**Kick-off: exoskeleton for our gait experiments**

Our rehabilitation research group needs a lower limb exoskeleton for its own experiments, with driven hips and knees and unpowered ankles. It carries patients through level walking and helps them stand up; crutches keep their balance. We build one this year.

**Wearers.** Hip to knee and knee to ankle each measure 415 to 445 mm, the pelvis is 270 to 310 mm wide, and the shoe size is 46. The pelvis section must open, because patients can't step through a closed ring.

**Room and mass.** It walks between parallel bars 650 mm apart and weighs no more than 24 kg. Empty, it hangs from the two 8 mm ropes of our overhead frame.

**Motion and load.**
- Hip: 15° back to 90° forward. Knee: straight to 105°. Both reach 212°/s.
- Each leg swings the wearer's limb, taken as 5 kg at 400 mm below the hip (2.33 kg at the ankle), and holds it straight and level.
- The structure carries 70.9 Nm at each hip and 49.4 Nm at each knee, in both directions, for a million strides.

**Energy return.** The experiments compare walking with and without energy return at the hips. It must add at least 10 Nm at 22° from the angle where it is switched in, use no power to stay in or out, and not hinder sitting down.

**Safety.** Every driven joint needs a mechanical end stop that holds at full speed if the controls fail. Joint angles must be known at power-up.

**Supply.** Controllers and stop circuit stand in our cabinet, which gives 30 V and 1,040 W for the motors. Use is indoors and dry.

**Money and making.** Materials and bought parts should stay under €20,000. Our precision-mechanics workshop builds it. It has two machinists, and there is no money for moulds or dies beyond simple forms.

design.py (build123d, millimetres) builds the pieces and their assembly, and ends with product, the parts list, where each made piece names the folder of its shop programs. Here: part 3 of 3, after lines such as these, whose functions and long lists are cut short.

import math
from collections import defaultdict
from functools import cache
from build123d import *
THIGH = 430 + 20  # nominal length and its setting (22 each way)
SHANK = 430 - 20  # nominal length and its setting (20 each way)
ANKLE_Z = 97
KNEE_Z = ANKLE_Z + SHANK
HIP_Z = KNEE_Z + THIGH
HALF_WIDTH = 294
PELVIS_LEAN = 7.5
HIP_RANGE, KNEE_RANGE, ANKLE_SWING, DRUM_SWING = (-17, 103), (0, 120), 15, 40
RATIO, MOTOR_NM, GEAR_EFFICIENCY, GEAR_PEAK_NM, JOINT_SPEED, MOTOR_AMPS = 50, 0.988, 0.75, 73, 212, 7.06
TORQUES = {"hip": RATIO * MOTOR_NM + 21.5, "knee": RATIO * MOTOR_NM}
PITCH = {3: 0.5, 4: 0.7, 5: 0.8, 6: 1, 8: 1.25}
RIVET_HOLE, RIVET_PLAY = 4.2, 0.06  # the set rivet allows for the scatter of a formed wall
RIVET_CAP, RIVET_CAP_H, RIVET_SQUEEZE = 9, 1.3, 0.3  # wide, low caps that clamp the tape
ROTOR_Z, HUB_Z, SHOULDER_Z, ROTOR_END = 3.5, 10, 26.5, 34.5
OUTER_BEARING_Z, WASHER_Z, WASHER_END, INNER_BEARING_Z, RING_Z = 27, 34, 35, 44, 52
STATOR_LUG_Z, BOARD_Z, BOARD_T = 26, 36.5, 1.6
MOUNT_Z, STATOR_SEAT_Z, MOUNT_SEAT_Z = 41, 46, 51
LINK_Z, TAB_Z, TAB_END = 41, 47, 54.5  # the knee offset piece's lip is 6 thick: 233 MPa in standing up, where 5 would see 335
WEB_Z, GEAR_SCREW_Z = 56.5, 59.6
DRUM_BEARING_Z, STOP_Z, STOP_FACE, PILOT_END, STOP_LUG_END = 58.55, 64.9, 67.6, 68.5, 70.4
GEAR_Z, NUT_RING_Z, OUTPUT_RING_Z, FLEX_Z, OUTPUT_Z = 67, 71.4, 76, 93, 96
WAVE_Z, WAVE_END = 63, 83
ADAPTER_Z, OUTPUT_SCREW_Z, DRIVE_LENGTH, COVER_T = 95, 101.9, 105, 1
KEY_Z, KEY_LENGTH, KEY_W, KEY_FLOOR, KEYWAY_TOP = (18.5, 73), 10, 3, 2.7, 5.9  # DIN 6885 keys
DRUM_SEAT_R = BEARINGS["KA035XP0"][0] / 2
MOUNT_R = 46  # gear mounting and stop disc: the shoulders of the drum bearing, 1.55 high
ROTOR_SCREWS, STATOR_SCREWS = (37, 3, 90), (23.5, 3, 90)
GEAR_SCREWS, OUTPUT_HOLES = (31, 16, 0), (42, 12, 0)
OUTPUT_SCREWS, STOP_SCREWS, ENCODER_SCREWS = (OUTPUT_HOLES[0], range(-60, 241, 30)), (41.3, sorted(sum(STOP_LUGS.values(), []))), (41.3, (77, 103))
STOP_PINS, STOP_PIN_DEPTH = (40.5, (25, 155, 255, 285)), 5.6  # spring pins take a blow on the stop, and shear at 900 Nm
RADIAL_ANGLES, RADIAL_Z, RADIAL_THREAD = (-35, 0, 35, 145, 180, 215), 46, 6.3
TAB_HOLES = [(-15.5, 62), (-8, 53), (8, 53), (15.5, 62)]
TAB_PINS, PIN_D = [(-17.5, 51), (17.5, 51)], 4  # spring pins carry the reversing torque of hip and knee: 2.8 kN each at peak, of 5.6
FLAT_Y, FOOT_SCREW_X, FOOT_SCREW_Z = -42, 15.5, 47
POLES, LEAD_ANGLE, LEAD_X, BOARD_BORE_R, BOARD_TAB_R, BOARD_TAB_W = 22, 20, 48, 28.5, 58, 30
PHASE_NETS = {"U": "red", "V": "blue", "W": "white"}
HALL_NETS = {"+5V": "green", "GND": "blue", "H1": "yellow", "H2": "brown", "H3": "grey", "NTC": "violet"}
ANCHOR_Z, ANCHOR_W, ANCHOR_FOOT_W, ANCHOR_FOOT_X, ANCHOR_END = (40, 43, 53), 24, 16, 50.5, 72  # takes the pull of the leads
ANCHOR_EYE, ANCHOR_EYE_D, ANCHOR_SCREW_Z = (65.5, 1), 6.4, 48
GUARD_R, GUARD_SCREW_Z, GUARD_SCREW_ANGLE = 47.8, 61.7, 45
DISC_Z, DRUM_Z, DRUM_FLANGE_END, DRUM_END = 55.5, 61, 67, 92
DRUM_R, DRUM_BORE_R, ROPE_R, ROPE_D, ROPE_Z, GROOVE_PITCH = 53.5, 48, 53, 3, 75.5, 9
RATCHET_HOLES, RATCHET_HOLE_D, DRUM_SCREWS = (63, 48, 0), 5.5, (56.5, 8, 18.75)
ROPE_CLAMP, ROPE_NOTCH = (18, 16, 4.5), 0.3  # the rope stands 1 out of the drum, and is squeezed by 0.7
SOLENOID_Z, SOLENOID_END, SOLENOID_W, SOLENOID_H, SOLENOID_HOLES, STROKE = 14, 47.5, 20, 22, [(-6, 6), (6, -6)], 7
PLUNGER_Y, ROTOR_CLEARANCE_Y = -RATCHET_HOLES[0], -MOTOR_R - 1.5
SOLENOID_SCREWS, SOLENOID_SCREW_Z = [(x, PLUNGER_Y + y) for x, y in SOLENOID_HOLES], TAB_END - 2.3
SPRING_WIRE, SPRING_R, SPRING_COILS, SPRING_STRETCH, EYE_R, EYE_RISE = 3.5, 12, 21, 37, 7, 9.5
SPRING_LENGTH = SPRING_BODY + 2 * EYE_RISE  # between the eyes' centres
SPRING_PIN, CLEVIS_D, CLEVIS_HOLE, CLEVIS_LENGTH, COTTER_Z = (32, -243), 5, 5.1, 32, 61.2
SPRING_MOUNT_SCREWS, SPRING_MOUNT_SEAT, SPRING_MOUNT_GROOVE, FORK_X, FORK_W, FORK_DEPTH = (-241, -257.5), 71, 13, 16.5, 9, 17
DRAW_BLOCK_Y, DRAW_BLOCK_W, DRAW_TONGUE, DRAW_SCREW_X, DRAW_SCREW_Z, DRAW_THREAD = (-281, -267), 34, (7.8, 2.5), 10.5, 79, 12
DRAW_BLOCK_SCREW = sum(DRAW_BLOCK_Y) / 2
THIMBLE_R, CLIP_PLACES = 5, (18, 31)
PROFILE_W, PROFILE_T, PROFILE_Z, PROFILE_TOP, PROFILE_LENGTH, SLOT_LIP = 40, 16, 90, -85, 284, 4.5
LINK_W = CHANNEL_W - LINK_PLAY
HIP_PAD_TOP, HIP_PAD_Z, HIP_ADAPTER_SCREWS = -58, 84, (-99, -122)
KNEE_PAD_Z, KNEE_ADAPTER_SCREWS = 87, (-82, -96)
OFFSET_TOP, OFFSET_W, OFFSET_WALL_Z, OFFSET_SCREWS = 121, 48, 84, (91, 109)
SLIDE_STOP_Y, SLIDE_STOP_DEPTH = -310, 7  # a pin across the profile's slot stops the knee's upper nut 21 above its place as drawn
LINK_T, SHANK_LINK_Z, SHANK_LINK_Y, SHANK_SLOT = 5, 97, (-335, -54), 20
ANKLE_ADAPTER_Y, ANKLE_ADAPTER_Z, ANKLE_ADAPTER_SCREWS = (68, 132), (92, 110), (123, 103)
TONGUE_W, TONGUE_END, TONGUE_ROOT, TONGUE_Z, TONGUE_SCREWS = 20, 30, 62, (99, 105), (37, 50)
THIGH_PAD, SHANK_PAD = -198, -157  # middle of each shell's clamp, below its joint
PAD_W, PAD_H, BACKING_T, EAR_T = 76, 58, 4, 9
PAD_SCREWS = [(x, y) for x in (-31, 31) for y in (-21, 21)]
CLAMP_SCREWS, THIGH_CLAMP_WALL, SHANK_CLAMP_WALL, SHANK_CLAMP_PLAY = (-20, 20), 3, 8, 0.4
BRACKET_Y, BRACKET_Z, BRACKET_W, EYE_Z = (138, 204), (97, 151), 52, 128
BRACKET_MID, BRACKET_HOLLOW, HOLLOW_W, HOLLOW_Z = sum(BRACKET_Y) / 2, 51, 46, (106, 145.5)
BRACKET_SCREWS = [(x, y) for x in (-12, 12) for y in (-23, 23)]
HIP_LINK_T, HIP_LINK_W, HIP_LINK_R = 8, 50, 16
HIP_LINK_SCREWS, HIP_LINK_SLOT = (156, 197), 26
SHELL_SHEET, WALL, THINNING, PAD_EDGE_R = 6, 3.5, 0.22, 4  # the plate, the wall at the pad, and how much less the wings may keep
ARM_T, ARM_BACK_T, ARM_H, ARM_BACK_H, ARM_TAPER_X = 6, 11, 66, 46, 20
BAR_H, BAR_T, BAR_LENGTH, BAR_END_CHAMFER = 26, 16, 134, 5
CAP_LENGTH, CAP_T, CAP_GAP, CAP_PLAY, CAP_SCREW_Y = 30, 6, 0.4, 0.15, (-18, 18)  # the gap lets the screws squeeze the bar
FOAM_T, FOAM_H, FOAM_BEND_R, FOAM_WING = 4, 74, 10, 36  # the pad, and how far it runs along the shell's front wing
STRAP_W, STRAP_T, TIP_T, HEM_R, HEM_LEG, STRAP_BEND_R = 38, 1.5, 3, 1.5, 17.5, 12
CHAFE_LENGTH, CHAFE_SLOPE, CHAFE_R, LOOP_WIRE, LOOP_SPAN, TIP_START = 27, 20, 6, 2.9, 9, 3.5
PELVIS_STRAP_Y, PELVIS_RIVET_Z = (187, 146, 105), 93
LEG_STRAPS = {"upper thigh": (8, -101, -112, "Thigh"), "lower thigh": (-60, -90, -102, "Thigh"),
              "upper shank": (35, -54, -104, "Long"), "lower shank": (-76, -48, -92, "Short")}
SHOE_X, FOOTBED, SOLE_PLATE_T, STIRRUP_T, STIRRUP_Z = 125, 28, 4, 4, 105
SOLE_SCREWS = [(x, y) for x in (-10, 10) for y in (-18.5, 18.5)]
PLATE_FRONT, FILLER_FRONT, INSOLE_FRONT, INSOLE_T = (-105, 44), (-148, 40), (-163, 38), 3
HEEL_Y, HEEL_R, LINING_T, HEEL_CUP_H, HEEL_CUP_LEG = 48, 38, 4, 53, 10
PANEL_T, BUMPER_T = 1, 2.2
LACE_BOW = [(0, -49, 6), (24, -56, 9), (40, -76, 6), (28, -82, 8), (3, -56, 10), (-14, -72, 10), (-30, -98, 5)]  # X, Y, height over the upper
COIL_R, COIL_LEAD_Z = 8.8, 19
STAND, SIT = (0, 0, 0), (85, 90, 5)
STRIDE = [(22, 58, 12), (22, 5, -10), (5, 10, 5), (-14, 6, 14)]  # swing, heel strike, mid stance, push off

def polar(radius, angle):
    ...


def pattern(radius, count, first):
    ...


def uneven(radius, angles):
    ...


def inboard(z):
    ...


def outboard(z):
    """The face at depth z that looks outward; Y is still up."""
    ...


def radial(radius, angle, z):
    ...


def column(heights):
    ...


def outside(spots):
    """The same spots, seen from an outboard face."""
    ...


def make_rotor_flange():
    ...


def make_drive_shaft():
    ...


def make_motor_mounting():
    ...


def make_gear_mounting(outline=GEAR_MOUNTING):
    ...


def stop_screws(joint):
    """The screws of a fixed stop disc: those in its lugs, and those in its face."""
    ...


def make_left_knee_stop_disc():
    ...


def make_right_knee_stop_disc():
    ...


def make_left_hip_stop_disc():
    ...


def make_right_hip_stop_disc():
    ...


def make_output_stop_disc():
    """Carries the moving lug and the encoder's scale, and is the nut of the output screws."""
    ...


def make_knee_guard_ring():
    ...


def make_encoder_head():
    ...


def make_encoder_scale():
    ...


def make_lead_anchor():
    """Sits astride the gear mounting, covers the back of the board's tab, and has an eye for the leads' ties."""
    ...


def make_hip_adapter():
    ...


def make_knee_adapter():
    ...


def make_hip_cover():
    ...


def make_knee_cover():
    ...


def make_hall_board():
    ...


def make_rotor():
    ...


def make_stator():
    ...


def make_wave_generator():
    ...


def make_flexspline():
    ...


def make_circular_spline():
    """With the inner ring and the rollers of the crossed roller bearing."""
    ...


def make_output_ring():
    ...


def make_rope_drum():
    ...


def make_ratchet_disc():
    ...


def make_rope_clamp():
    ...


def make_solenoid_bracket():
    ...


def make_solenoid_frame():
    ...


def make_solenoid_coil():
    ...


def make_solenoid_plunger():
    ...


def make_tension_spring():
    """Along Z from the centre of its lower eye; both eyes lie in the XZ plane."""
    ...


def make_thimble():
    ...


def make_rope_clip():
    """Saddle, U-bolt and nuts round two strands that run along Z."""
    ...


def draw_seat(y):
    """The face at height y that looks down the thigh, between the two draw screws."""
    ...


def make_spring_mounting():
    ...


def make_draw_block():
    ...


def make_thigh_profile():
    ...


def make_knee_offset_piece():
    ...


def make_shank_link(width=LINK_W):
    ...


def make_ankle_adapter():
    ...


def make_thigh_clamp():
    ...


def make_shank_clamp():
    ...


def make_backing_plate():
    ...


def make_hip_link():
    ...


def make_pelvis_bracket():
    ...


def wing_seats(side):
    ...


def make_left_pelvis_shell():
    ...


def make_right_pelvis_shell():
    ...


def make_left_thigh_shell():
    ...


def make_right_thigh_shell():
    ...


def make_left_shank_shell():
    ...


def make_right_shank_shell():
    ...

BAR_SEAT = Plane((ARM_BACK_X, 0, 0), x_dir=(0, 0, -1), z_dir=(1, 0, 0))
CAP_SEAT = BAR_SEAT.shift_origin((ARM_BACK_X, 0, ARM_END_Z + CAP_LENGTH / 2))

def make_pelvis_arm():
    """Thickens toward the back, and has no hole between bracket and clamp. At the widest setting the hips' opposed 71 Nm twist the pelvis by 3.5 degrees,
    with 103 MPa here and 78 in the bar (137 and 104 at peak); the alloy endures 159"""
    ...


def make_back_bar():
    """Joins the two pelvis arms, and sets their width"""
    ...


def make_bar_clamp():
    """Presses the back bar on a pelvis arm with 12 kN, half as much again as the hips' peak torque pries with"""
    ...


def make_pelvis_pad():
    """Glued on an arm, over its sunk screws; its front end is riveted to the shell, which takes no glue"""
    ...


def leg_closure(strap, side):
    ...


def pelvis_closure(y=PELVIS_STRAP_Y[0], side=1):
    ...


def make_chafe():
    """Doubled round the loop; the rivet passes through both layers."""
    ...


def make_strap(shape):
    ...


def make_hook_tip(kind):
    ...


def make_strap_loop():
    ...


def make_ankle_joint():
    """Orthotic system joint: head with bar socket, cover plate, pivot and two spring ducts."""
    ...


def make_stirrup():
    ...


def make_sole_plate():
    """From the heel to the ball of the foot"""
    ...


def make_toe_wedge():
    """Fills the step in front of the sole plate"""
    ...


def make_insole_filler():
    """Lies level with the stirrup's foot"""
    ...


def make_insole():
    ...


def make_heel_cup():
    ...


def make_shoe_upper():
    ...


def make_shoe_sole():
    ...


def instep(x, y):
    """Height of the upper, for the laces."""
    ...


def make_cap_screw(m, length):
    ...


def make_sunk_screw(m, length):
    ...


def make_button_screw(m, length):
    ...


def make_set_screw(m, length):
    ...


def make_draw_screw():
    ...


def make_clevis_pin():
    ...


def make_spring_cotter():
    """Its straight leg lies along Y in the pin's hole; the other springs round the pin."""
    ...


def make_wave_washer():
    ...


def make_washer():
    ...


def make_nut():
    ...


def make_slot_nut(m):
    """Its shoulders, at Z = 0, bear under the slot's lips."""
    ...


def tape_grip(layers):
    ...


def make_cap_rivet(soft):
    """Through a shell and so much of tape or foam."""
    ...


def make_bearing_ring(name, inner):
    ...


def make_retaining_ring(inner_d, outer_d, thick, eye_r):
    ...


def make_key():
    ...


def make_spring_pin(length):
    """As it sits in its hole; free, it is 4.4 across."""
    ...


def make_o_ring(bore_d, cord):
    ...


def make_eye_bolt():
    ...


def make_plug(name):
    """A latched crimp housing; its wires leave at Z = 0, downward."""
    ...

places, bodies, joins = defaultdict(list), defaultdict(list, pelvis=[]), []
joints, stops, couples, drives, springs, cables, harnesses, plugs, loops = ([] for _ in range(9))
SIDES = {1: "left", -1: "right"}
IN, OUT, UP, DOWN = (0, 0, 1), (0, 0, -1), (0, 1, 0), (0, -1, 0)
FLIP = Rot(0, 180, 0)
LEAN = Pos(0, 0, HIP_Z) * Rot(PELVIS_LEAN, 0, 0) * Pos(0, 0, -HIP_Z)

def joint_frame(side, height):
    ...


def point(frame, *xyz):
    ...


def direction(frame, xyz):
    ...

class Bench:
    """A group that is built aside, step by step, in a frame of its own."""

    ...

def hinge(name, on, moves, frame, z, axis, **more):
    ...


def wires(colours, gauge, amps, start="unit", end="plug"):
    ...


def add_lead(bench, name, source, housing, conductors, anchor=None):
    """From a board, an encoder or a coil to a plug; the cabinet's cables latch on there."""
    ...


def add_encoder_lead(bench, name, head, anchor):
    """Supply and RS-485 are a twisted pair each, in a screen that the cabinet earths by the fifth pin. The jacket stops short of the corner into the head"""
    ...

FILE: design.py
def build_drive(name, side, frame, out_frame, fixed, moving):
    hip, rotor, turned = "hip" in name, name + " rotor", frame.inverse() * out_frame
    axis = [-1 if hip else 1, 0, 0]

    motor = Bench(name + " motor", frame, fixed)
    mounting = motor.put("Motor mounting")
    inner = motor.bearing("Bearing 6001", INNER_BEARING_Z, IN, rotor, fixed)
    bore_ring = motor.put("Retaining ring 28", Pos(0, 0, RING_Z))
    shaft = motor.put("Drive shaft", way=OUT, travel=70, body=rotor)
    rings = [motor.put("Retaining ring 12", Pos(0, 0, RING_Z), body=rotor)]
    motor.put("Wave washer", Pos(0, 0, WASHER_Z), OUT)
    outer = motor.bearing("Bearing 6902", OUTER_BEARING_Z, OUT, rotor, fixed)
    for z in KEY_Z:
        motor.put("Key", Pos(KEY_FLOOR, 0, z), (1, 0, 0), 8, rotor)
    wound = Bench(name + " stator", frame, fixed)
    stator = wound.put("Stator")
    board = wound.put("Hall board", Pos(0, 0, BOARD_Z + BOARD_T) * Rot(0, 0, LEAD_ANGLE) * Rot(180, 0, 0), IN)
    motor.take(wound, OUT, 45)
    motor.several("Cap screw M3x25", outboard(STATOR_LUG_Z), pattern(*STATOR_SCREWS))

    gear = Bench(name + " gear", frame, moving)
    wave, flex, *_ = gear.step([gear.copy("Wave generator", body=rotor), gear.copy("Flexspline", turned),
                                gear.copy("Circular spline", body=fixed), gear.copy("Output ring", turned)], None, 0)
    lug = gear.put("Output stop disc", turned, OUT)
    gear.put("Output O-ring", Pos(0, 0, OUTPUT_Z - 0.4))
    leg = gear.put("Hip adapter" if hip else "Knee adapter", turned)
    gear.several("Cap screw M3x30", Plane(turned * Pos(0, 0, OUTPUT_SCREW_Z)), uneven(*OUTPUT_SCREWS))
    scale = gear.put("Encoder scale", turned, OUT)
    gear.put("Input O-ring", Pos(0, 0, GEAR_Z + 0.28), OUT, body=fixed)

    bell = Bench(name + " bell", frame, rotor)
    magnets = bell.put("Rotor")
    bell.put("Rotor flange", way=OUT)
    bell.several("Sunk screw M3x8", outboard(0), pattern(*ROTOR_SCREWS))

    drive = Bench(name + " drive", frame, fixed)
    housing = drive.put("Gear mounting")
    if hip:
        drum = Bench(SIDES[side] + " drum", out_frame, SIDES[side] + " drum")
        drum.put("Rope drum")
        drum.bearing("Drum bearing", DRUM_BEARING_Z, OUT, fixed, drum.body)
        drum.put("Ratchet disc", way=OUT)
        drum.several("Sunk screw M3x10", outboard(DISC_Z), outside(pattern(*DRUM_SCREWS)))
        drive.take(drum, IN, 30)
    else:
        angle = side * GUARD_SCREW_ANGLE - 90
        drive.put("Knee guard ring", Rot(0, 0, angle))
        drive.put("Cap screw M3x6", radial(DRUM_SEAT_R + 6, angle, GUARD_SCREW_Z).location, travel=20)
    stop = drive.put(name.capitalize() + " stop disc")
    drive.pin("Spring pin 4x8", inboard(STOP_FACE), uneven(*STOP_PINS), stop)
    in_lugs, in_face = stop_screws(name)
    drive.several("Sunk screw M3x10", inboard(STOP_LUG_END), in_lugs)
    drive.several("Sunk screw M3x8", inboard(STOP_FACE), in_face)
    head = drive.put("Encoder head")
    drive.several("Sunk screw M3x10", inboard(STOP_LUG_END), uneven(*ENCODER_SCREWS))
    drive.take(gear, IN, 40)
    drive.several("Cap screw M3x12", outboard(GEAR_SCREW_Z), pattern(*GEAR_SCREWS))
    drive.take(motor, OUT, 50)
    for angle in RADIAL_ANGLES:
        drive.put("Sunk screw M3x14", radial(MOUNT_R, angle, RADIAL_Z).location, travel=20)
    rings.append(drive.put("Retaining ring 9", Pos(0, 0, WAVE_END), body=rotor))
    drive.take(bell, OUT, 40)
    rings.append(drive.put("Retaining ring 9", Pos(0, 0, HUB_Z - 1), OUT, body=rotor))
    lid = drive.put("Hip cover" if hip else "Knee cover", turned * Pos(0, 0, DRIVE_LENGTH), body=moving)
    anchor = drive.put("Lead anchor", Rot(0, 0, LEAD_ANGLE), (*polar(1, LEAD_ANGLE), 0), 30)
    drive.put("Button screw M3x10", radial(ANCHOR_FOOT_X, LEAD_ANGLE, ANCHOR_SCREW_Z).location, travel=40)
    tab = {"board": board, "out": direction(frame, (*polar(1, LEAD_ANGLE), 0))}
    add_lead(drive, name + " phases", {**tab, "ref": "J1"}, "Phase plug", wires(PHASE_NETS, "AWG18 silicone", MOTOR_AMPS), anchor)
    add_lead(drive, name + " sensors", {**tab, "ref": "J2"}, "Sensor plug", wires(HALL_NETS, "AWG24", 0.03), anchor)
    add_encoder_lead(drive, name + " encoder", head, anchor)

    # The winding's ends are also soldered to the board; the cover lies on peelable sealant that shuts the grease in
    joins.extend([[board, stator, "glue"], [scale, lug, "glue"], [lid, leg, "glue"], [bore_ring, mounting, "snap"], *[[r, shaft, "snap"] for r in rings],
                  [inner[0], shaft, "press"], [outer[0], shaft, "press"]])
    ends = [a - PELVIS_LEAN for a in HIP_RANGE] if hip else list(KNEE_RANGE)
    hinge(name, fixed, moving, frame, 87, axis, range=ends)
    hinge(rotor, fixed, rotor, frame, MOUNT_Z, axis)
    stops.extend({"joint": name, "at": a, "between": [lug, stop]} for a in ends)
    couples.append({"follows": rotor, "drive": name, "ratio": -RATIO, "between": [wave, flex], "unit": True})
    drives.append({"joint": name, "by": [stator, magnets], "rated": round(RATIO * MOTOR_NM * GEAR_EFFICIENCY), "peak": GEAR_PEAK_NM, "speed": JOINT_SPEED, "brake": False})
    return drive


def add_clutch(drive, side):
    name, place = SIDES[side] + " clutch", Pos(0, PLUNGER_Y)
    clutch = Bench(name, drive.frame, "pelvis")
    frame, coil, plunger = clutch.step([clutch.copy("Solenoid frame", place), clutch.copy("Solenoid coil", place), clutch.copy("Solenoid plunger", place, name)], None, 0)
    clutch.put("Solenoid bracket", travel=50)
    clutch.several("Button screw M3x8", inboard(SOLENOID_SCREW_Z), SOLENOID_SCREWS)
    drive.take(clutch, DOWN, 30)
    drive.several("Cap screw M4x16", radial(-PLUNGER_Y - SOLENOID_H / 2, -90, FOOT_SCREW_Z), column((-FOOT_SCREW_X, FOOT_SCREW_X)))
    leads = {"on": coil, "by": "lead", "at": point(drive.frame, -COIL_R, PLUNGER_Y, COIL_LEAD_Z), "out": direction(drive.frame, (-1, 0, 0))}
    switch = [["PIN+", "unit.3", "plug.3", "AWG28 PTFE white", 0.01], ["PIN", "unit.4", "plug.4", "AWG28 PTFE grey", 0.01]]
    add_lead(drive, name, leads, "Solenoid plug", wires({"LOCK": "red", "FREE": "blue"}, "AWG22", 1.25) + switch)
    # The plunger enters a hole every 7.5 degrees, and switches only while the two springs balance; the encoder finds that angle,
    # and the switch on the plunger's tail closes only with the plunger out. Left locked without power, the hip comes to rest on the drum's stop.
    joints.append({"name": name, "type": "slide", "on": "pelvis", "moves": name, "at": point(drive.frame, 0, PLUNGER_Y, SOLENOID_END),
                   "axis": direction(drive.frame, IN), "range": [0, STROKE]})
    stops.extend({"joint": name, "at": a, "between": [plunger, frame]} for a in (0, STROKE))
    drives.append({"joint": name, "by": [coil, plunger], "rated": 8, "peak": 12, "speed": 200})


def add_springs(leg, side):
    thigh, drum = SIDES[side] + " thigh", SIDES[side] + " drum"
    lean = math.degrees(math.asin(ROPE_R / math.hypot(*SPRING_PIN)) + math.atan(SPRING_PIN[0] / SPRING_PIN[1]))
    eye = EYE_R - SPRING_WIRE / 2
    # The drum's bearing sits on the gear mounting (the loop); its angle counts from the thigh, whose lug stops it each way.
    hinge(drum, thigh, drum, leg.frame, DRUM_Z, [-1, 0, 0], range=[-DRUM_SWING, DRUM_SWING])
    stops.extend({"joint": drum, "at": a, "between": [f"{piece}-{len(places[piece])}" for piece in ("Rope drum", "Hip adapter")]} for a in (-DRUM_SWING, DRUM_SWING))
    loops.append({"between": [drum, "pelvis"], "at": point(leg.frame, 0, 0, DRUM_Z), "axis": [1, 0, 0]})
    for way in (1, -1):
        end = f"{SIDES[side]} {'front' if way == side else 'rear'} rope"
        line = Pos(way * SPRING_PIN[0], SPRING_PIN[1], ROPE_Z) * Rot(0, 0, -way * lean) * Rot(-90, 0, 0) * Pos(0, 0, eye - CLEVIS_D / 2)
        hook = line * Pos(0, 0, SPRING_LENGTH + eye + THIMBLE_R - 0.2)
        hooked = Bench(end + " spring", leg.frame, end)
        spring = hooked.put("Tension spring", line, body=thigh)
        hooked.step([hooked.copy("Thimble", hook)], None, 0, in_place="opened")
        leg.take(hooked, (way, 0, 0), 40)
        pin = leg.put("Clevis pin", Pos(way * SPRING_PIN[0], SPRING_PIN[1], PROFILE_Z) * Rot(0, 0, -way * 30))
        cotter = Pos(way * SPRING_PIN[0], SPRING_PIN[1], COTTER_Z) * Rot(0, 0, -way * 30)
        joins.append([leg.put("Spring cotter", cotter, direction(cotter, DOWN), 15), pin, "snap"])
        for z, turn in zip(CLIP_PLACES, (0, 90 * way)):
            leg.put("Rope clip", hook * Pos(0, 0, z) * Rot(0, 0, 180 - turn), (way, 0, 0), body=end)
        along, top = direction(leg.frame * line, IN), leg.frame * hook
        # The rope's end has no guide: it hangs taut between rope and spring, and the spring stretches
        joints.append({"name": end, "type": "slide", "on": thigh, "moves": end, "at": point(top, 0, 0, 0), "axis": along,
                       "range": [-SPRING_STRETCH, SPRING_STRETCH], "flexes": spring})
        couples.append({"follows": end, "drive": drum, "ratio": way * side * SPRING_STRETCH / DRUM_SWING, "cable": True})
        springs.append({"copy": spring, "from": [thigh, point(leg.frame * line, 0, 0, -eye)], "to": [end, point(leg.frame * line, 0, 0, SPRING_LENGTH + eye)]})
        # From the clamp round the drum, down through the clips, round the thimble and back up through the clips.
        wrap = [[drum if a > 45 else thigh, point(leg.frame, way * polar(ROPE_R, a)[0], polar(ROPE_R, a)[1], ROPE_Z),
                 direction(leg.frame, (way * polar(1, a)[1], -polar(1, a)[0], 0))] for a in (90, 42, 18, -lean)]
        r = THIMBLE_R + 1.2 + ROPE_D / 2
        loop = [(0, CLIP_PLACES[1] + 9, OUT), (-1.5, CLIP_PLACES[0], OUT), (-r, 0, OUT), (0, -r, UP), (r, 0, IN), (1.5, CLIP_PLACES[0], IN), (1.5, CLIP_PLACES[1] + 8, IN)]
        cables.append({"d": ROPE_D, "finish": "zinc steel", "through": wrap + [[end, point(top, 0, y, z), direction(top, d)] for y, z, d in loop]})
    crest = radial(DRUM_R, 90, ROPE_Z)
    leg.put("Rope clamp", crest.location, body=drum)
    leg.several("Cap screw M3x10", crest.offset(ROPE_CLAMP[2]), [(-GROOVE_PITCH / 2, 0), (GROOVE_PITCH / 2, 0)], body=drum)


def add_closure(bench, shape, strap_name, tip, shells):
    sewn = Bench(f"strap {len(places['Chafe']) + 1}", bench.frame, bench.body)
    loop = sewn.put("Strap loop", shape["loop"])
    chafe = sewn.put("Chafe", shape["chafe"], direction(shape["chafe"], (-1, 0, 0)), 20, in_place="threaded")
    strap = sewn.put(strap_name, shape["strap"], direction(shape["strap"], (-1, 0, 0)), 20, in_place="threaded")
    slope = math.degrees(math.atan2(shape["bend"].position.Y, shape["bend"].position.X))
    hook = sewn.put(tip + " hook tip", shape["strap"] * Pos(TIP_START, 0, STRAP_T) * Rot(0, 0, slope), direction(shape["strap"], (1, 0, 0)), 20)
    bench.take(sewn, direction(shape["strap"], IN), 60)
    joins.extend([[hook, strap, "sew"], [loop, chafe, "linked"]])
    for seat, tape, wall, piece, layers in zip(shape["seats"], (chafe, strap), shells, ("Chafe rivet", "Rivet"), (2, 1)):
        rivet = bench.put(piece, seat.offset(tape_grip(layers)).location, travel=15)
        joins.extend([[rivet, tape, "stake"], [rivet, wall, "stake"]])


def add_cuff(leg, limb, side, frame):
    cuff = Bench(f"{SIDES[side]} {limb} cuff", leg.frame * frame, leg.body)
    wall = cuff.put(f"{SIDES[side].title()} {limb} shell")
    for strap, (*_, tip) in LEG_STRAPS.items():
        if limb in strap:
            add_closure(cuff, leg_closure(strap, side), f"{SIDES[side].title()} {strap} strap", tip, (wall, wall))
    leg.take(cuff, IN, 30)
    backing = frame * Pos(0, 0, -WALL) * FLIP
    leg.put("Backing plate", backing, travel=25)
    leg.several("Sunk screw M4x16", Plane(backing).offset(BACKING_T), PAD_SCREWS, 20)


def build_foot(side):
    name, frame = SIDES[side], joint_frame(side, ANKLE_Z)
    ground = Pos(side * SHOE_X, 0, 0)
    foot, ankle = Bench(name + " foot", ground, name + " foot"), ground.inverse() * frame
    head, stirrup = foot.step([foot.copy("Ankle joint", ankle, name + " shank"), foot.copy("Stirrup", ankle)], None, 0)
    plate = foot.put("Sole plate", Pos(0, 0, FOOTBED), OUT)
    foot.several("Sunk screw M4x8", outboard(FOOTBED), SOLE_SCREWS)
    filler = foot.put("Insole filler", Pos(0, 0, FOOTBED + SOLE_PLATE_T) * (Location() if side > 0 else Pos(0, 0, STIRRUP_T) * FLIP), IN, 20)
    wedge = foot.put("Toe wedge", Pos(0, 0, FOOTBED), OUT, 20)
    insole = foot.put("Insole", Pos(0, 0, FOOTBED + SOLE_PLATE_T + STIRRUP_T), IN, 20)
    cup = foot.put("Heel cup", Pos(0, HEEL_Y, FOOTBED + SOLE_PLATE_T + STIRRUP_T + INSOLE_T))
    foot.put("Shoe sole", way=OUT)
    foot.step([foot.copy("Shoe upper")], None, 0, in_place="tied")
    joins.extend([[filler, plate, "glue"], [wedge, filler, "glue"], [insole, filler, "glue"], [cup, insole, "glue"]])
    hinge(name + " ankle", name + " shank", foot.body, frame, STIRRUP_Z, [-1, 0, 0], range=[-ANKLE_SWING, ANKLE_SWING], holds_by=[head, stirrup])
    stops.extend({"joint": name + " ankle", "at": a, "between": [stirrup, head]} for a in (-ANKLE_SWING, ANKLE_SWING))
    for way in (1, -1):  # laces
        spots = [((0, 1, 0, -1)[(k + 1) % 4] * way * (17 + k / 2), -132 + 8.6 * k) for k in range(11)]
        lace = [(x, y, instep(x, y) + (3 + way if x == 0 else 1.6 + PANEL_T)) for x, y in spots] + [(way * x, y, instep(x, y) + lift + way) for x, y, lift in LACE_BOW]
        cables.append({"d": 3, "finish": "#7a1f16 fabric", "through": [[foot.body, point(ground, *p)] for p in lace]})
    return foot


def build_shank(side):
    shank = Bench(SIDES[side] + " shank", joint_frame(side, KNEE_Z), SIDES[side] + " shank")
    low = Pos(0, -SHANK)
    shank.put("Shank link", Pos(0, 0, SHANK_LINK_Z))
    shank.put("Ankle adapter", low, OUT)
    bolts = column(y - SHANK for y in ANKLE_ADAPTER_SCREWS)
    shank.several("Button screw M6x20", outboard(ANKLE_ADAPTER_Z[0]), bolts)
    shank.several("Washer M6", inboard(SHANK_LINK_Z + LINK_T), bolts)
    shank.several("Nut M6", inboard(SHANK_LINK_Z + LINK_T + 1.6), bolts)
    shank.take(build_foot(side), DOWN, 40)
    shank.several("Sunk screw M5x12", outboard(TONGUE_Z[0]), column(y - SHANK for y in TONGUE_SCREWS))
    return shank


def build_leg(side):
    name, hip_frame, knee_frame = SIDES[side], joint_frame(side, HIP_Z), joint_frame(side, KNEE_Z)
    thigh, shank = name + " thigh", name + " shank"
    hip = build_drive(name + " hip", side, LEAN * hip_frame, hip_frame, "pelvis", thigh)
    add_clutch(hip, side)
    link = hip.put("Hip link", way=UP)
    hip.pin("Spring pin", outboard(TAB_Z - HIP_LINK_T), TAB_PINS, link)
    hip.several("Cap screw M5x14", outboard(TAB_Z - HIP_LINK_T), TAB_HOLES)
    knee = build_drive(name + " knee", side, knee_frame, knee_frame, thigh, shank)
    offset_piece = knee.put("Knee offset piece", way=UP)
    knee.pin("Spring pin 4x12", outboard(LINK_Z), TAB_PINS, offset_piece)
    knee.several("Sunk screw M5x12", outboard(LINK_Z), TAB_HOLES)

    leg = Bench(name + " leg", hip_frame, thigh)
    profile = leg.put("Thigh profile", Pos(0, PROFILE_TOP, PROFILE_Z) * Rot(90, 0, 0))
    slot, low = inboard(PROFILE_Z + SLOT_LIP), [y - THIGH for y in OFFSET_SCREWS]
    for y in sorted([*low, DRAW_BLOCK_SCREW, *SPRING_MOUNT_SCREWS, *[THIGH_PAD + y for y in CLAMP_SCREWS], *HIP_ADAPTER_SCREWS]):
        leg.put("Slot nut M4" if y - THIGH_PAD in CLAMP_SCREWS else "Slot nut M6", slot.location * Pos(0, y), UP, PROFILE_TOP - y + 15)
    slide_stop = leg.put("Spring pin 4x35", Pos(LINK_W / 2 - 0.5, SLIDE_STOP_Y, PROFILE_Z + SLIDE_STOP_DEPTH) * Rot(0, 90, 0))
    joins.append([slide_stop, profile, "press"])
    leg.take(hip, OUT, 40)
    leg.several("Button screw M6x16", outboard(HIP_PAD_Z), column(HIP_ADAPTER_SCREWS))
    leg.take(knee, DOWN, 60)
    leg.several("Button screw M6x16", outboard(OFFSET_WALL_Z), column(low), 60)
    thigh_pad, shank_pad = Pos(0, THIGH_PAD, PROFILE_Z + PROFILE_T) * FLIP, Pos(0, SHANK_PAD - THIGH, SHANK_LINK_Z + LINK_T) * FLIP
    leg.put("Thigh clamp", thigh_pad)
    leg.several("Button screw M4x12", Plane(thigh_pad).offset(PROFILE_T + THIGH_CLAMP_WALL), column(CLAMP_SCREWS))
    tensioner = Bench(name + " tensioner", hip_frame, thigh)  # it also lets the springs off before the thigh's length is set
    tensioner.put("Spring mounting")
    tensioner.put("Draw block", way=DOWN)
    tensioner.several("Draw screw", draw_seat(DRAW_BLOCK_Y[0]), column((-DRAW_SCREW_X, DRAW_SCREW_X)), 70)
    leg.take(tensioner, OUT, 40)
    leg.several("Cap screw M6x30", outboard(SPRING_MOUNT_SEAT), column([DRAW_BLOCK_SCREW, *SPRING_MOUNT_SCREWS]), 50)
    add_springs(leg, side)
    add_cuff(leg, "thigh", side, thigh_pad)
    leg.take(build_shank(side), DOWN, 60)
    bolts = column(y - THIGH for y in KNEE_ADAPTER_SCREWS)
    leg.several("Washer M6", inboard(SHANK_LINK_Z + LINK_T), bolts, 6, shank)
    leg.several("Button screw M6x16", inboard(SHANK_LINK_Z + LINK_T + 1.6), bolts, 20, shank)
    leg.body = shank
    leg.put("Shank clamp", shank_pad)
    add_cuff(leg, "shank", side, shank_pad)
    leg.several("Set screw M5x8", Plane(shank_pad).offset(LINK_T + SHANK_CLAMP_WALL), column(CLAMP_SCREWS))
    return leg


def build_robot():
    hips = {side: LEAN * joint_frame(side, HIP_Z) for side in SIDES}
    halves = {side: hips[side] * Pos(0, 0, HALF_WIDTH) * FLIP for side in SIDES}
    robot = Bench("robot", halves[1], "pelvis")
    bar = robot.put("Back bar", Pos(0, BRACKET_MID) * BAR_SEAT.location)
    for side, name in SIDES.items():
        arm_frame = halves[1] * Pos(0, BRACKET_MID) * Rot(90 - 90 * side, 0, 0)  # the right arm is the left one turned over
        half = Bench(name + " pelvis half", arm_frame, "pelvis")
        arm = half.put("Pelvis arm")
        half.frame = halves[side]
        wall = half.put(name.title() + " pelvis shell", way=IN, travel=150)
        half.frame = hips[side]
        half.put("Pelvis bracket", way=OUT)
        half.several("Sunk screw M6x16", inboard(BRACKET_Z[1] + WALL + ARM_T), [(x, BRACKET_MID + y) for x, y in BRACKET_SCREWS])
        eye = radial(BRACKET_Y[1], 90, EYE_Z).location
        half.put("Eye bolt", eye)
        half.frame = robot.frame = arm_frame
        pad = half.put("Pelvis pad", way=UP, travel=150)
        joins.append([pad, arm, "glue"])
        for seat in wing_seats(1):
            rivet = half.put("Black rivet", Pos(0, -BRACKET_MID) * seat.offset(RIVET_PLAY).location, travel=15)
            joins.extend([[rivet, pad, "stake"], [rivet, wall, "stake"]])
        robot.take(half, IN, 80)
        joins.append([robot.put("Bar clamp", CAP_SEAT.location), bar, "clamp"])
        robot.several("Cap screw M5x30", CAP_SEAT.offset(BAR_T + CAP_T), column(CAP_SCREW_Y))
        x, y, z = point(hips[side] * eye, 0, 0, 24)
        rope = [(16, -19, 130, OUT), (1, -9, 10, OUT), (0, 0, 0, UP), (1, 9, 10, IN), (16, -5, 130, IN)]
        cables.append({"d": 8, "finish": "#2b4a9a fabric", "through": [["pelvis", [x + side * dx, y + dy, z + dz], d] for dx, dy, dz, d in rope]})
    for k, y in enumerate(PELVIS_STRAP_Y):  # the loops lie right, left, right
        robot.frame = halves[1] * Pos(0, y) * Rot(180 * (k != 1), 0, 0) * Pos(0, -PELVIS_STRAP_Y[0])
        add_closure(robot, pelvis_closure(), "Pelvis strap", "Pelvis", ["Right pelvis shell-1", "Left pelvis shell-1"][::(-1) ** k])
    for side in SIDES:
        robot.frame = hips[side]
        robot.take(build_leg(side), OUT, 40)
        robot.several("Button screw M6x20", outboard(BRACKET_Z[0] - HIP_LINK_T), column(HIP_LINK_SCREWS))
    return robot.steps + plugs


def pose(left, right, locked, seconds):
    """A locked drum stands still with the pelvis, so the thigh swings against its springs."""
    move = {}
    for side, (hip, knee, ankle) in zip(SIDES.values(), (left, right)):
        move |= {f"{side} hip": hip, f"{side} knee": knee, f"{side} ankle": ankle, f"{side} drum": -hip * locked, f"{side} clutch": STROKE * locked}
    return {"move": move, "seconds": seconds}


def copies(name, piece):
    return [place * piece for place in places[name]]


def made(material, finish, *names, **more):
    return {name: {"folder": name.lower().replace(" ", "_"), "material": material, "finish": finish, **more} for name in names}


def bought(name, material, finish, grams, **more):
    return {"bought": name, "material": material, "finish": finish, "grams": grams, **more}


def tapped(face, spots, m, depth):
    return [{"male": False, "d": m, "pitch": PITCH[m], "from": point(face.location, x, y, 0), "to": point(face.location, x, y, -depth)} for x, y in spots]


if __name__ == "__main__":
    order = build_robot()
    assembly = Compound(children=[
        *copies("Rotor flange", make_rotor_flange()),  # Rotor flange
        *copies("Drive shaft", make_drive_shaft()),  # Drive shaft
        *copies("Motor mounting", make_motor_mounting()),  # Motor mounting
        *copies("Gear mounting", make_gear_mounting()),  # Gear mounting
        *copies("Left knee stop disc", make_left_knee_stop_disc()),  # Left knee stop disc
        *copies("Right knee stop disc", make_right_knee_stop_disc()),  # Right knee stop disc
        *copies("Left hip stop disc", make_left_hip_stop_disc()),  # Left hip stop disc
        *copies("Right hip stop disc", make_right_hip_stop_disc()),  # Right hip stop disc
        *copies("Output stop disc", make_output_stop_disc()),  # Output stop disc
        *copies("Knee guard ring", make_knee_guard_ring()),  # Knee guard ring
        *copies("Hip adapter", make_hip_adapter()),  # Hip adapter
        *copies("Knee adapter", make_knee_adapter()),  # Knee adapter
        *copies("Hip cover", make_hip_cover()),  # Hip cover
        *copies("Knee cover", make_knee_cover()),  # Knee cover
        *copies("Hall board", make_hall_board()),  # Hall board
        *copies("Lead anchor", make_lead_anchor()),  # Lead anchor
        *copies("Encoder head", make_encoder_head()),  # Encoder head
        *copies("Encoder scale", make_encoder_scale()),  # Encoder scale
        *copies("Rotor", make_rotor()),  # Rotor
        *copies("Stator", make_stator()),  # Stator
        *copies("Wave generator", make_wave_generator()),  # Wave generator
        *copies("Flexspline", make_flexspline()),  # Flexspline
        *copies("Circular spline", make_circular_spline()),  # Circular spline
        *copies("Output ring", make_output_ring()),  # Output ring
        *copies("Rope drum", make_rope_drum()),  # Rope drum
        *copies("Ratchet disc", make_ratchet_disc()),  # Ratchet disc
        *copies("Rope clamp", make_rope_clamp()),  # Rope clamp
        *copies("Solenoid bracket", make_solenoid_bracket()),  # Solenoid bracket
        *copies("Solenoid frame", make_solenoid_frame()),  # Solenoid frame
        *copies("Solenoid coil", make_solenoid_coil()),  # Solenoid coil
        *copies("Solenoid plunger", make_solenoid_plunger()),  # Solenoid plunger
        *copies("Tension spring", make_tension_spring()),  # Tension spring
        *copies("Thimble", make_thimble()),  # Thimble
        *copies("Rope clip", make_rope_clip()),  # Rope clip
        *copies("Spring mounting", make_spring_mounting()),  # Spring mounting
        *copies("Draw block", make_draw_block()),  # Draw block
        *copies("Draw screw", make_draw_screw()),  # Draw screw
        *copies("Clevis pin", make_clevis_pin()),  # Clevis pin
        *copies("Spring cotter", make_spring_cotter()),  # Spring cotter
        *copies("Thigh profile", make_thigh_profile()),  # Thigh profile
        *copies("Knee offset piece", make_knee_offset_piece()),  # Knee offset piece
        *copies("Shank link", make_shank_link()),  # Shank link
        *copies("Ankle adapter", make_ankle_adapter()),  # Ankle adapter
        *copies("Thigh clamp", make_thigh_clamp()),  # Thigh clamp
        *copies("Shank clamp", make_shank_clamp()),  # Shank clamp
        *copies("Backing plate", make_backing_plate()),  # Backing plate
        *copies("Hip link", make_hip_link()),  # Hip link
        *copies("Pelvis bracket", make_pelvis_bracket()),  # Pelvis bracket
        *copies("Pelvis arm", make_pelvis_arm()),  # Pelvis arm
        *copies("Back bar", make_back_bar()),  # Back bar
        *copies("Bar clamp", make_bar_clamp()),  # Bar clamp
        *copies("Pelvis pad", make_pelvis_pad()),  # Pelvis pad
        *copies("Left pelvis shell", make_left_pelvis_shell()),  # Left pelvis shell
        *copies("Right pelvis shell", make_right_pelvis_shell()),  # Right pelvis shell
        *copies("Left thigh shell", make_left_thigh_shell()),  # Left thigh shell
        *copies("Right thigh shell", make_right_thigh_shell()),  # Right thigh shell
        *copies("Left shank shell", make_left_shank_shell()),  # Left shank shell
        *copies("Right shank shell", make_right_shank_shell()),  # Right shank shell
        *copies("Chafe", make_chafe()),  # Chafe
        *copies("Strap loop", make_strap_loop()),  # Strap loop
        *copies("Ankle joint", make_ankle_joint()),  # Ankle joint
        *copies("Stirrup", make_stirrup()),  # Stirrup
        *copies("Sole plate", make_sole_plate()),  # Sole plate
        *copies("Toe wedge", make_toe_wedge()),  # Toe wedge
        *copies("Insole filler", make_insole_filler()),  # Insole filler
        *copies("Insole", make_insole()),  # Insole
        *copies("Heel cup", make_heel_cup()),  # Heel cup
        *copies("Shoe upper", make_shoe_upper()),  # Shoe upper
        *copies("Shoe sole", make_shoe_sole()),  # Shoe sole
        *copies("Key", make_key()),  # Key
        *copies("Spring pin", make_spring_pin(14)),  # Spring pin
        *copies("Spring pin 4x12", make_spring_pin(12)),  # Spring pin 4x12
        *copies("Spring pin 4x8", make_spring_pin(8)),  # Spring pin 4x8
        *copies("Spring pin 4x35", make_spring_pin(35)),  # Spring pin 4x35
        *copies("Phase plug", make_plug("Phase plug")),  # Phase plug
        *copies("Sensor plug", make_plug("Sensor plug")),  # Sensor plug
        *copies("Solenoid plug", make_plug("Solenoid plug")),  # Solenoid plug
        *copies("Encoder plug", make_plug("Encoder plug")),  # Encoder plug
        *copies("Eye bolt", make_eye_bolt()),  # Eye bolt
        *copies("Rivet", make_cap_rivet(tape_grip(1))),  # Rivet
        *copies("Chafe rivet", make_cap_rivet(tape_grip(2))),  # Chafe rivet

        *copies("Black rivet", make_cap_rivet(FOAM_T - RIVET_SQUEEZE)),  # Black rivet
        *copies("Pelvis strap", make_strap(pelvis_closure())),  # Pelvis strap
        *copies("Left upper thigh strap", make_strap(leg_closure("upper thigh", 1))),  # Left upper thigh strap
        *copies("Left lower thigh strap", make_strap(leg_closure("lower thigh", 1))),  # Left lower thigh strap
        *copies("Left upper shank strap", make_strap(leg_closure("upper shank", 1))),  # Left upper shank strap
        *copies("Left lower shank strap", make_strap(leg_closure("lower shank", 1))),  # Left lower shank strap
        *copies("Right upper thigh strap", make_strap(leg_closure("upper thigh", -1))),  # Right upper thigh strap
        *copies("Right lower thigh strap", make_strap(leg_closure("lower thigh", -1))),  # Right lower thigh strap
        *copies("Right upper shank strap", make_strap(leg_closure("upper shank", -1))),  # Right upper shank strap
        *copies("Right lower shank strap", make_strap(leg_closure("lower shank", -1))),  # Right lower shank strap
        *copies("Pelvis hook tip", make_hook_tip("Pelvis")),  # Pelvis hook tip
        *copies("Long hook tip", make_hook_tip("Long")),  # Long hook tip
        *copies("Thigh hook tip", make_hook_tip("Thigh")),  # Thigh hook tip
        *copies("Short hook tip", make_hook_tip("Short")),  # Short hook tip
        *copies("Bearing 6001 inner ring", make_bearing_ring("6001", inner=True)),  # Bearing 6001 inner ring
        *copies("Bearing 6001 outer ring", make_bearing_ring("6001", inner=False)),  # Bearing 6001 outer ring
        *copies("Bearing 6902 inner ring", make_bearing_ring("6902", inner=True)),  # Bearing 6902 inner ring
        *copies("Bearing 6902 outer ring", make_bearing_ring("6902", inner=False)),  # Bearing 6902 outer ring
        *copies("Drum bearing inner ring", make_bearing_ring("KA035XP0", inner=True)),  # Drum bearing inner ring
        *copies("Drum bearing outer ring", make_bearing_ring("KA035XP0", inner=False)),  # Drum bearing outer ring
        *copies("Retaining ring 9", make_retaining_ring(8.6, 12, 1, 6.2)),  # Retaining ring 9
        *copies("Retaining ring 12", make_retaining_ring(11.5, 15, 1, 7.6)),  # Retaining ring 12
        *copies("Retaining ring 28", make_retaining_ring(24.4, 29.4, 1.2, 12)),  # Retaining ring 28
        *copies("Input O-ring", make_o_ring(54, 1)),  # Input O-ring
        *copies("Output O-ring", make_o_ring(73, 1.5)),  # Output O-ring
        *copies("Slot nut M6", make_slot_nut(6)),  # Slot nut M6
        *copies("Slot nut M4", make_slot_nut(4)),  # Slot nut M4
        *copies("Washer M6", make_washer()),  # Washer M6
        *copies("Wave washer", make_wave_washer()),  # Wave washer
        *copies("Nut M6", make_nut()),  # Nut M6
        *copies("Cap screw M3x6", make_cap_screw(3, 6)),  # Cap screw M3x6
        *copies("Cap screw M3x10", make_cap_screw(3, 10)),  # Cap screw M3x10
        *copies("Cap screw M3x12", make_cap_screw(3, 12)),  # Cap screw M3x12
        *copies("Cap screw M3x25", make_cap_screw(3, 25)),  # Cap screw M3x25
        *copies("Cap screw M3x30", make_cap_screw(3, 30)),  # Cap screw M3x30
        *copies("Cap screw M4x16", make_cap_screw(4, 16)),  # Cap screw M4x16
        *copies("Cap screw M5x14", make_cap_screw(5, 14)),  # Cap screw M5x14
        *copies("Cap screw M5x30", make_cap_screw(5, 30)),  # Cap screw M5x30
        *copies("Cap screw M6x30", make_cap_screw(6, 30)),  # Cap screw M6x30
        *copies("Sunk screw M3x8", make_sunk_screw(3, 8)),  # Sunk screw M3x8
        *copies("Sunk screw M3x10", make_sunk_screw(3, 10)),  # Sunk screw M3x10
        *copies("Sunk screw M3x14", make_sunk_screw(3, 14)),  # Sunk screw M3x14
        *copies("Sunk screw M4x8", make_sunk_screw(4, 8)),  # Sunk screw M4x8
        *copies("Sunk screw M4x16", make_sunk_screw(4, 16)),  # Sunk screw M4x16
        *copies("Sunk screw M5x12", make_sunk_screw(5, 12)),  # Sunk screw M5x12
        *copies("Sunk screw M6x16", make_sunk_screw(6, 16)),  # Sunk screw M6x16
        *copies("Button screw M3x8", make_button_screw(3, 8)),  # Button screw M3x8
        *copies("Button screw M3x10", make_button_screw(3, 10)),  # Button screw M3x10
        *copies("Button screw M4x12", make_button_screw(4, 12)),  # Button screw M4x12
        *copies("Button screw M6x16", make_button_screw(6, 16)),  # Button screw M6x16
        *copies("Button screw M6x20", make_button_screw(6, 20)),  # Button screw M6x20
        *copies("Set screw M5x8", make_set_screw(5, 8)),  # Set screw M5x8
    ])

    MOTOR = "frameless flat brushless motor 90 mm, 260 W, 30 V, 0.988 Nm, 7.06 A"
    GEAR = "strain wave reducer SHG-20-50-2SO, 50:1, with Oldham hub and crossed roller bearing"
    SOLENOID = "bistable solenoid 24 V 30 W, stroke 7 mm, hardened rod 5 mm, with position switch on the rod's tail"
    DRUM_BEARING = "four-point ball bearing KA035XP0, 88.9 x 101.6 x 6.35"
    ANKLE = "orthotic system ankle joint 20 mm with two adjustable spring units and stirrup"
    SHOE = "running shoe, size 46"
    # Class 10.9, all with thread locker. Screws and faces that bound the gear's grease get flange sealant.
    SCREWS = {"Cap screw": "ISO4762", "Sunk screw": "ISO10642", "Button screw": "ISO7380", "Set screw": "ISO4026"}
    product = {
        "name": "Lower limb rehabilitation exoskeleton",
        "yearly": 1,
        "pieces": {
            **made("aluminium 7075-T6", "aluminium", "Rotor flange", "Motor mounting", "Gear mounting", "Hip adapter", "Knee adapter", "Rope drum",
                   "Ratchet disc", "Solenoid bracket", "Knee offset piece", "Ankle adapter", "Rope clamp", "Sole plate", "Pelvis arm", "Back bar", "Bar clamp"),
            **made("aluminium 6061-T6", "aluminium", "Spring mounting", "Draw block", "Thigh clamp", "Shank clamp", "Pelvis bracket", "Knee guard ring"),
            **made("aluminium 5052-H32", "aluminium", "Hip cover", "Knee cover", "Backing plate"),
            **made("aluminium 6063-T6", "aluminium", "Thigh profile"),
            **made("alloy steel 42CrMo4", "blackened steel", "Drive shaft", *[name for name in places if name.endswith(" stop disc")]),
            **made("stainless steel 304", "stainless steel", "Hip link", "Shank link"),
            **made("HDPE", "white plastic", *[name for name in places if name.endswith(" shell")]),
            **made("fabric", "#2a2a2c fabric", "Chafe", *[name for name in places if name.endswith((" strap", " hook tip"))]),
            **made("foam", "#2d2a86 foam", "Insole", "Insole filler", "Toe wedge", "Heel cup"),
            **made("foam", "white foam", "Pelvis pad"),
            **made("acetal (POM)", "black plastic", "Lead anchor"),
            **made("FR4", "green", "Hall board"),
            "Rotor": bought(MOTOR, "steel", "stainless steel", 290, threads=tapped(outboard(ROTOR_Z), pattern(*ROTOR_SCREWS), 3, 3)),
            "Stator": bought(MOTOR, "steel", "copper", 490),
            "Wave generator": bought(GEAR, "steel", "steel", 170),
            "Flexspline": bought(GEAR, "steel", "steel", 70),
            "Circular spline": bought(GEAR, "steel", "steel", 315, threads=tapped(outboard(GEAR_Z), pattern(*GEAR_SCREWS), 3, 6)),
            "Output ring": bought(GEAR, "steel", "blackened steel", 255),
            "Solenoid frame": bought(SOLENOID, "steel", "zinc steel", 41, threads=tapped(inboard(SOLENOID_END), SOLENOID_HOLES, 3, 4)),
            "Solenoid coil": bought(SOLENOID, "copper", "black plastic", 28),
            "Solenoid plunger": bought(SOLENOID, "steel", "steel", 10),
            "Drum bearing inner ring": bought(DRUM_BEARING, "steel", "steel", 32),
            "Drum bearing outer ring": bought(DRUM_BEARING, "steel", "steel", 48),
            **{f"Bearing {size} {part} ring": {"bought": f"BEARING {size}"} for size in (6001, 6902) for part in ("inner", "outer")},
            "Retaining ring 9": bought("retaining ring DIN 471 9 x 1", "spring steel", "blackened steel", 0.4, flexible=True),
            "Retaining ring 12": bought("retaining ring DIN 471 12 x 1", "spring steel", "blackened steel", 0.6, flexible=True),
            "Retaining ring 28": bought("retaining ring DIN 472 28 x 1.2", "spring steel", "blackened steel", 1.8, flexible=True),
            "Key": bought("parallel key DIN 6885 A 3 x 3 x 10", "steel", "steel", 0.7),
            "Spring pin": bought("slotted spring pin ISO 8752 4 x 14", "spring steel", "steel", 0.8),
            "Spring pin 4x12": bought("slotted spring pin ISO 8752 4 x 12", "spring steel", "steel", 0.7),
            "Spring pin 4x8": bought("slotted spring pin ISO 8752 4 x 8", "spring steel", "steel", 0.5),
            "Spring pin 4x35": bought("slotted spring pin ISO 8752 4 x 35", "spring steel", "steel", 2.1),
            "Input O-ring": {"bought": "ORING 54x1"},
            "Output O-ring": {"bought": "ORING 73x1.5"},
            "Tension spring": bought("tension spring 3.5 x 27.5, EN 10270-1 DH, 21 coils, ends coned to eyes of 14 mean diameter, no initial tension, "
                                     "5.49 N/mm, free length 103, fitted 140", "spring steel", "#5a5048 steel", 123),
            "Clevis pin": bought("clevis pin ISO 2341 B 5 x 32", "steel", "zinc steel", 5.5),
            "Spring cotter": bought("spring cotter 1.1 for a 5 mm pin", "spring steel", "zinc steel", 0.5, flexible=True),
            "Draw screw": {"bought": "ISO4017 M6x60", "finish": "zinc steel"},
            "Wave washer": bought("wave spring washer for a 28 mm bearing, free height 2, 30 N at 1", "spring steel", "steel", 0.4, flexible=True),
            "Encoder head": bought("absolute magnetic encoder read head, potted, 5 V 60 mA, RS-485, 0.01 deg, gap 0.3", "aluminium", "black plastic", 2),
            "Encoder scale": bought("self-adhesive absolute magnetic scale, arc of 260 deg", "steel", "black plastic", 5),
            "Thimble": bought("stainless thimble for 3 mm rope, eye 10 x 16", "steel", "stainless steel", 1.2),
            "Rope clip": bought("stainless wire rope clip for 3 mm rope, M3 U-bolt", "steel", "stainless steel", 6),
            "Slot nut M6": bought("T-slot nut, slot 8, M6", "steel", "zinc steel", 9, threads=tapped(inboard(6), [(0, 0)], 6, 7.5)),
            "Slot nut M4": bought("T-slot nut, slot 8, M4", "steel", "zinc steel", 10, threads=tapped(inboard(6), [(0, 0)], 4, 7.5)),
            "Eye bolt": bought("eye bolt DIN 580 M8", "steel", "zinc steel", 48, threads=[{"male": True, "d": 8, "pitch": PITCH[8], "from": [0, 0, 0], "to": [0, 0, -13]}]),
            "Ankle joint": bought(ANKLE, "titanium", "#3c3a38 paint", 170, threads=tapped(outboard(TONGUE_Z[1]), column(TONGUE_SCREWS), 5, 8)),
            "Stirrup": bought(ANKLE, "steel", "#3c3a38 paint", 195,
                              threads=tapped(radial(ANKLE_Z - FOOTBED - SOLE_PLATE_T, -90, HALF_WIDTH - SHOE_X), SOLE_SCREWS, 4, STIRRUP_T)),
            "Shoe upper": bought(SHOE, "fabric", "#d6dc5a fabric", 110, inside="black fabric"),
            "Shoe sole": bought(SHOE, "foam", "#ece6e2 foam", 200),
            "Strap loop": bought("welded steel strap loop for 38 mm tape", "steel", "nickel", 5),
            "Phase plug": bought("crimp housing Mini-Fit 2x2", "PA6", "white plastic", 2),
            "Sensor plug": bought("crimp housing Micro-Fit 2x3", "PA6", "black plastic", 1),
            "Solenoid plug": bought("latched in-line crimp housing JST SM 4", "PA6", "white plastic", 0.8),
            "Encoder plug": bought("latched in-line crimp housing JST SM 5", "PA6", "white plastic", 1),
            "Rivet": bought("double cap rivet 4 x 5, caps 9", "brass", "nickel", 1, set=True),
            "Chafe rivet": bought("double cap rivet 4 x 6.5, caps 9", "brass", "nickel", 1, set=True),
            "Black rivet": bought("double cap rivet 4 x 7.5, caps 9, black", "brass", "black paint", 1, set=True),
            "Washer M6": {"bought": "ISO7089 M6"},
            "Nut M6": {"bought": "ISO7040 M6"},
            **{name: {"bought": name.replace(kind, standard), "finish": "zinc steel"} for name in places for kind, standard in SCREWS.items() if name.startswith(kind)},
            **{f"Sunk screw {size}": {"bought": f"ISO10642 {size}", "finish": "blackened steel"} for size in ("M4x16", "M5x12")},
        },
        "bodies": bodies, "joins": joins, "joints": joints, "stops": stops, "couples": couples, "loops": loops, "drives": drives, "springs": springs,
        # Supplies, controllers and stop circuit stand in a cabinet off the frame; its cables meet the fourteen plugs.
        # 30 V, 4 x 7.06 A (14 A for a second): isolated supply with brake choppers; to each motor a 10 A fuse, a servo controller and the "phases" lead to J1 of its Hall board.
        # 5 V, 4 x 30 mA: each controller's sensor supply, "sensors" lead to J2; Hall latches and thermistor return to its inputs.
        # 5 V, 4 x 60 mA: each controller's encoder supply, "encoder" lead; the joint's absolute angle returns by RS-485. It is checked against the Hall count.
        # At 212 deg/s a rotor holds 10 J (1.51 kg m2 at the joint). The controller brakes at 20 rad/s2, from 22 degrees before a stop at that speed (30 Nm,
        # 46 with the leg), and creeps the last 2 degrees at 20 deg/s: that meets the stop with 49 Nm, of the gear's 73.
        # A monitor of its own checks the encoder against that ramp; past it, it cuts the supply and shorts the windings, which brakes with up to 95 Nm.
        # 24 V, 2 x 1.25 A in pulses: 3 A fuse, reversing relay board, "clutch" lead to each solenoid.
        # 24 V, 2 x 10 mA: the pin switches, in the same leads; sitting down or standing up starts only with both closed.
        # Latching stop buttons for wearer and operator, wired to the cabinet, open the 30 V contactor of all four drives.
        "cables": cables, "harnesses": harnesses, "order": order,
        "tools": [{"on": f"Stirrup-{k}", "at": point(joint_frame(side, ANKLE_Z), 0, 0, STIRRUP_Z), "payload_kg": round(5 * 400 / (THIGH + SHANK), 2)}
                  for k, side in enumerate(SIDES, 1)],
        "stands": False, "mounted": ["Eye bolt-1", "Eye bolt-2"],  # it hangs by ropes through these
        "show": [pose(STAND, STAND, True, 0.3), *[pose(STRIDE[k % 4], STRIDE[(k + 2) % 4], True, 0.5) for k in range(5)], pose(STAND, STAND, True, 0.5),
                 pose(STAND, STAND, False, 0.3), pose(SIT, SIT, False, 1.3), pose(STAND, STAND, False, 1.3)],
        "spec": {"grams": 18000,
                 "volts": 30, "watts": 4 * 260,
                 "loads": [{"joint": f"{side} {joint}", "newton_metres": torque} for side in SIDES.values() for joint, torque in TORQUES.items()]
                 + [{"on": f"{clamp} clamp-1", "newtons": round(1000 * TORQUES[joint] / -lever), "way": [0, 1, 0]}
                    for clamp, joint, lever in (("Thigh", "hip", THIGH_PAD), ("Shank", "knee", SHANK_PAD))]},
    }
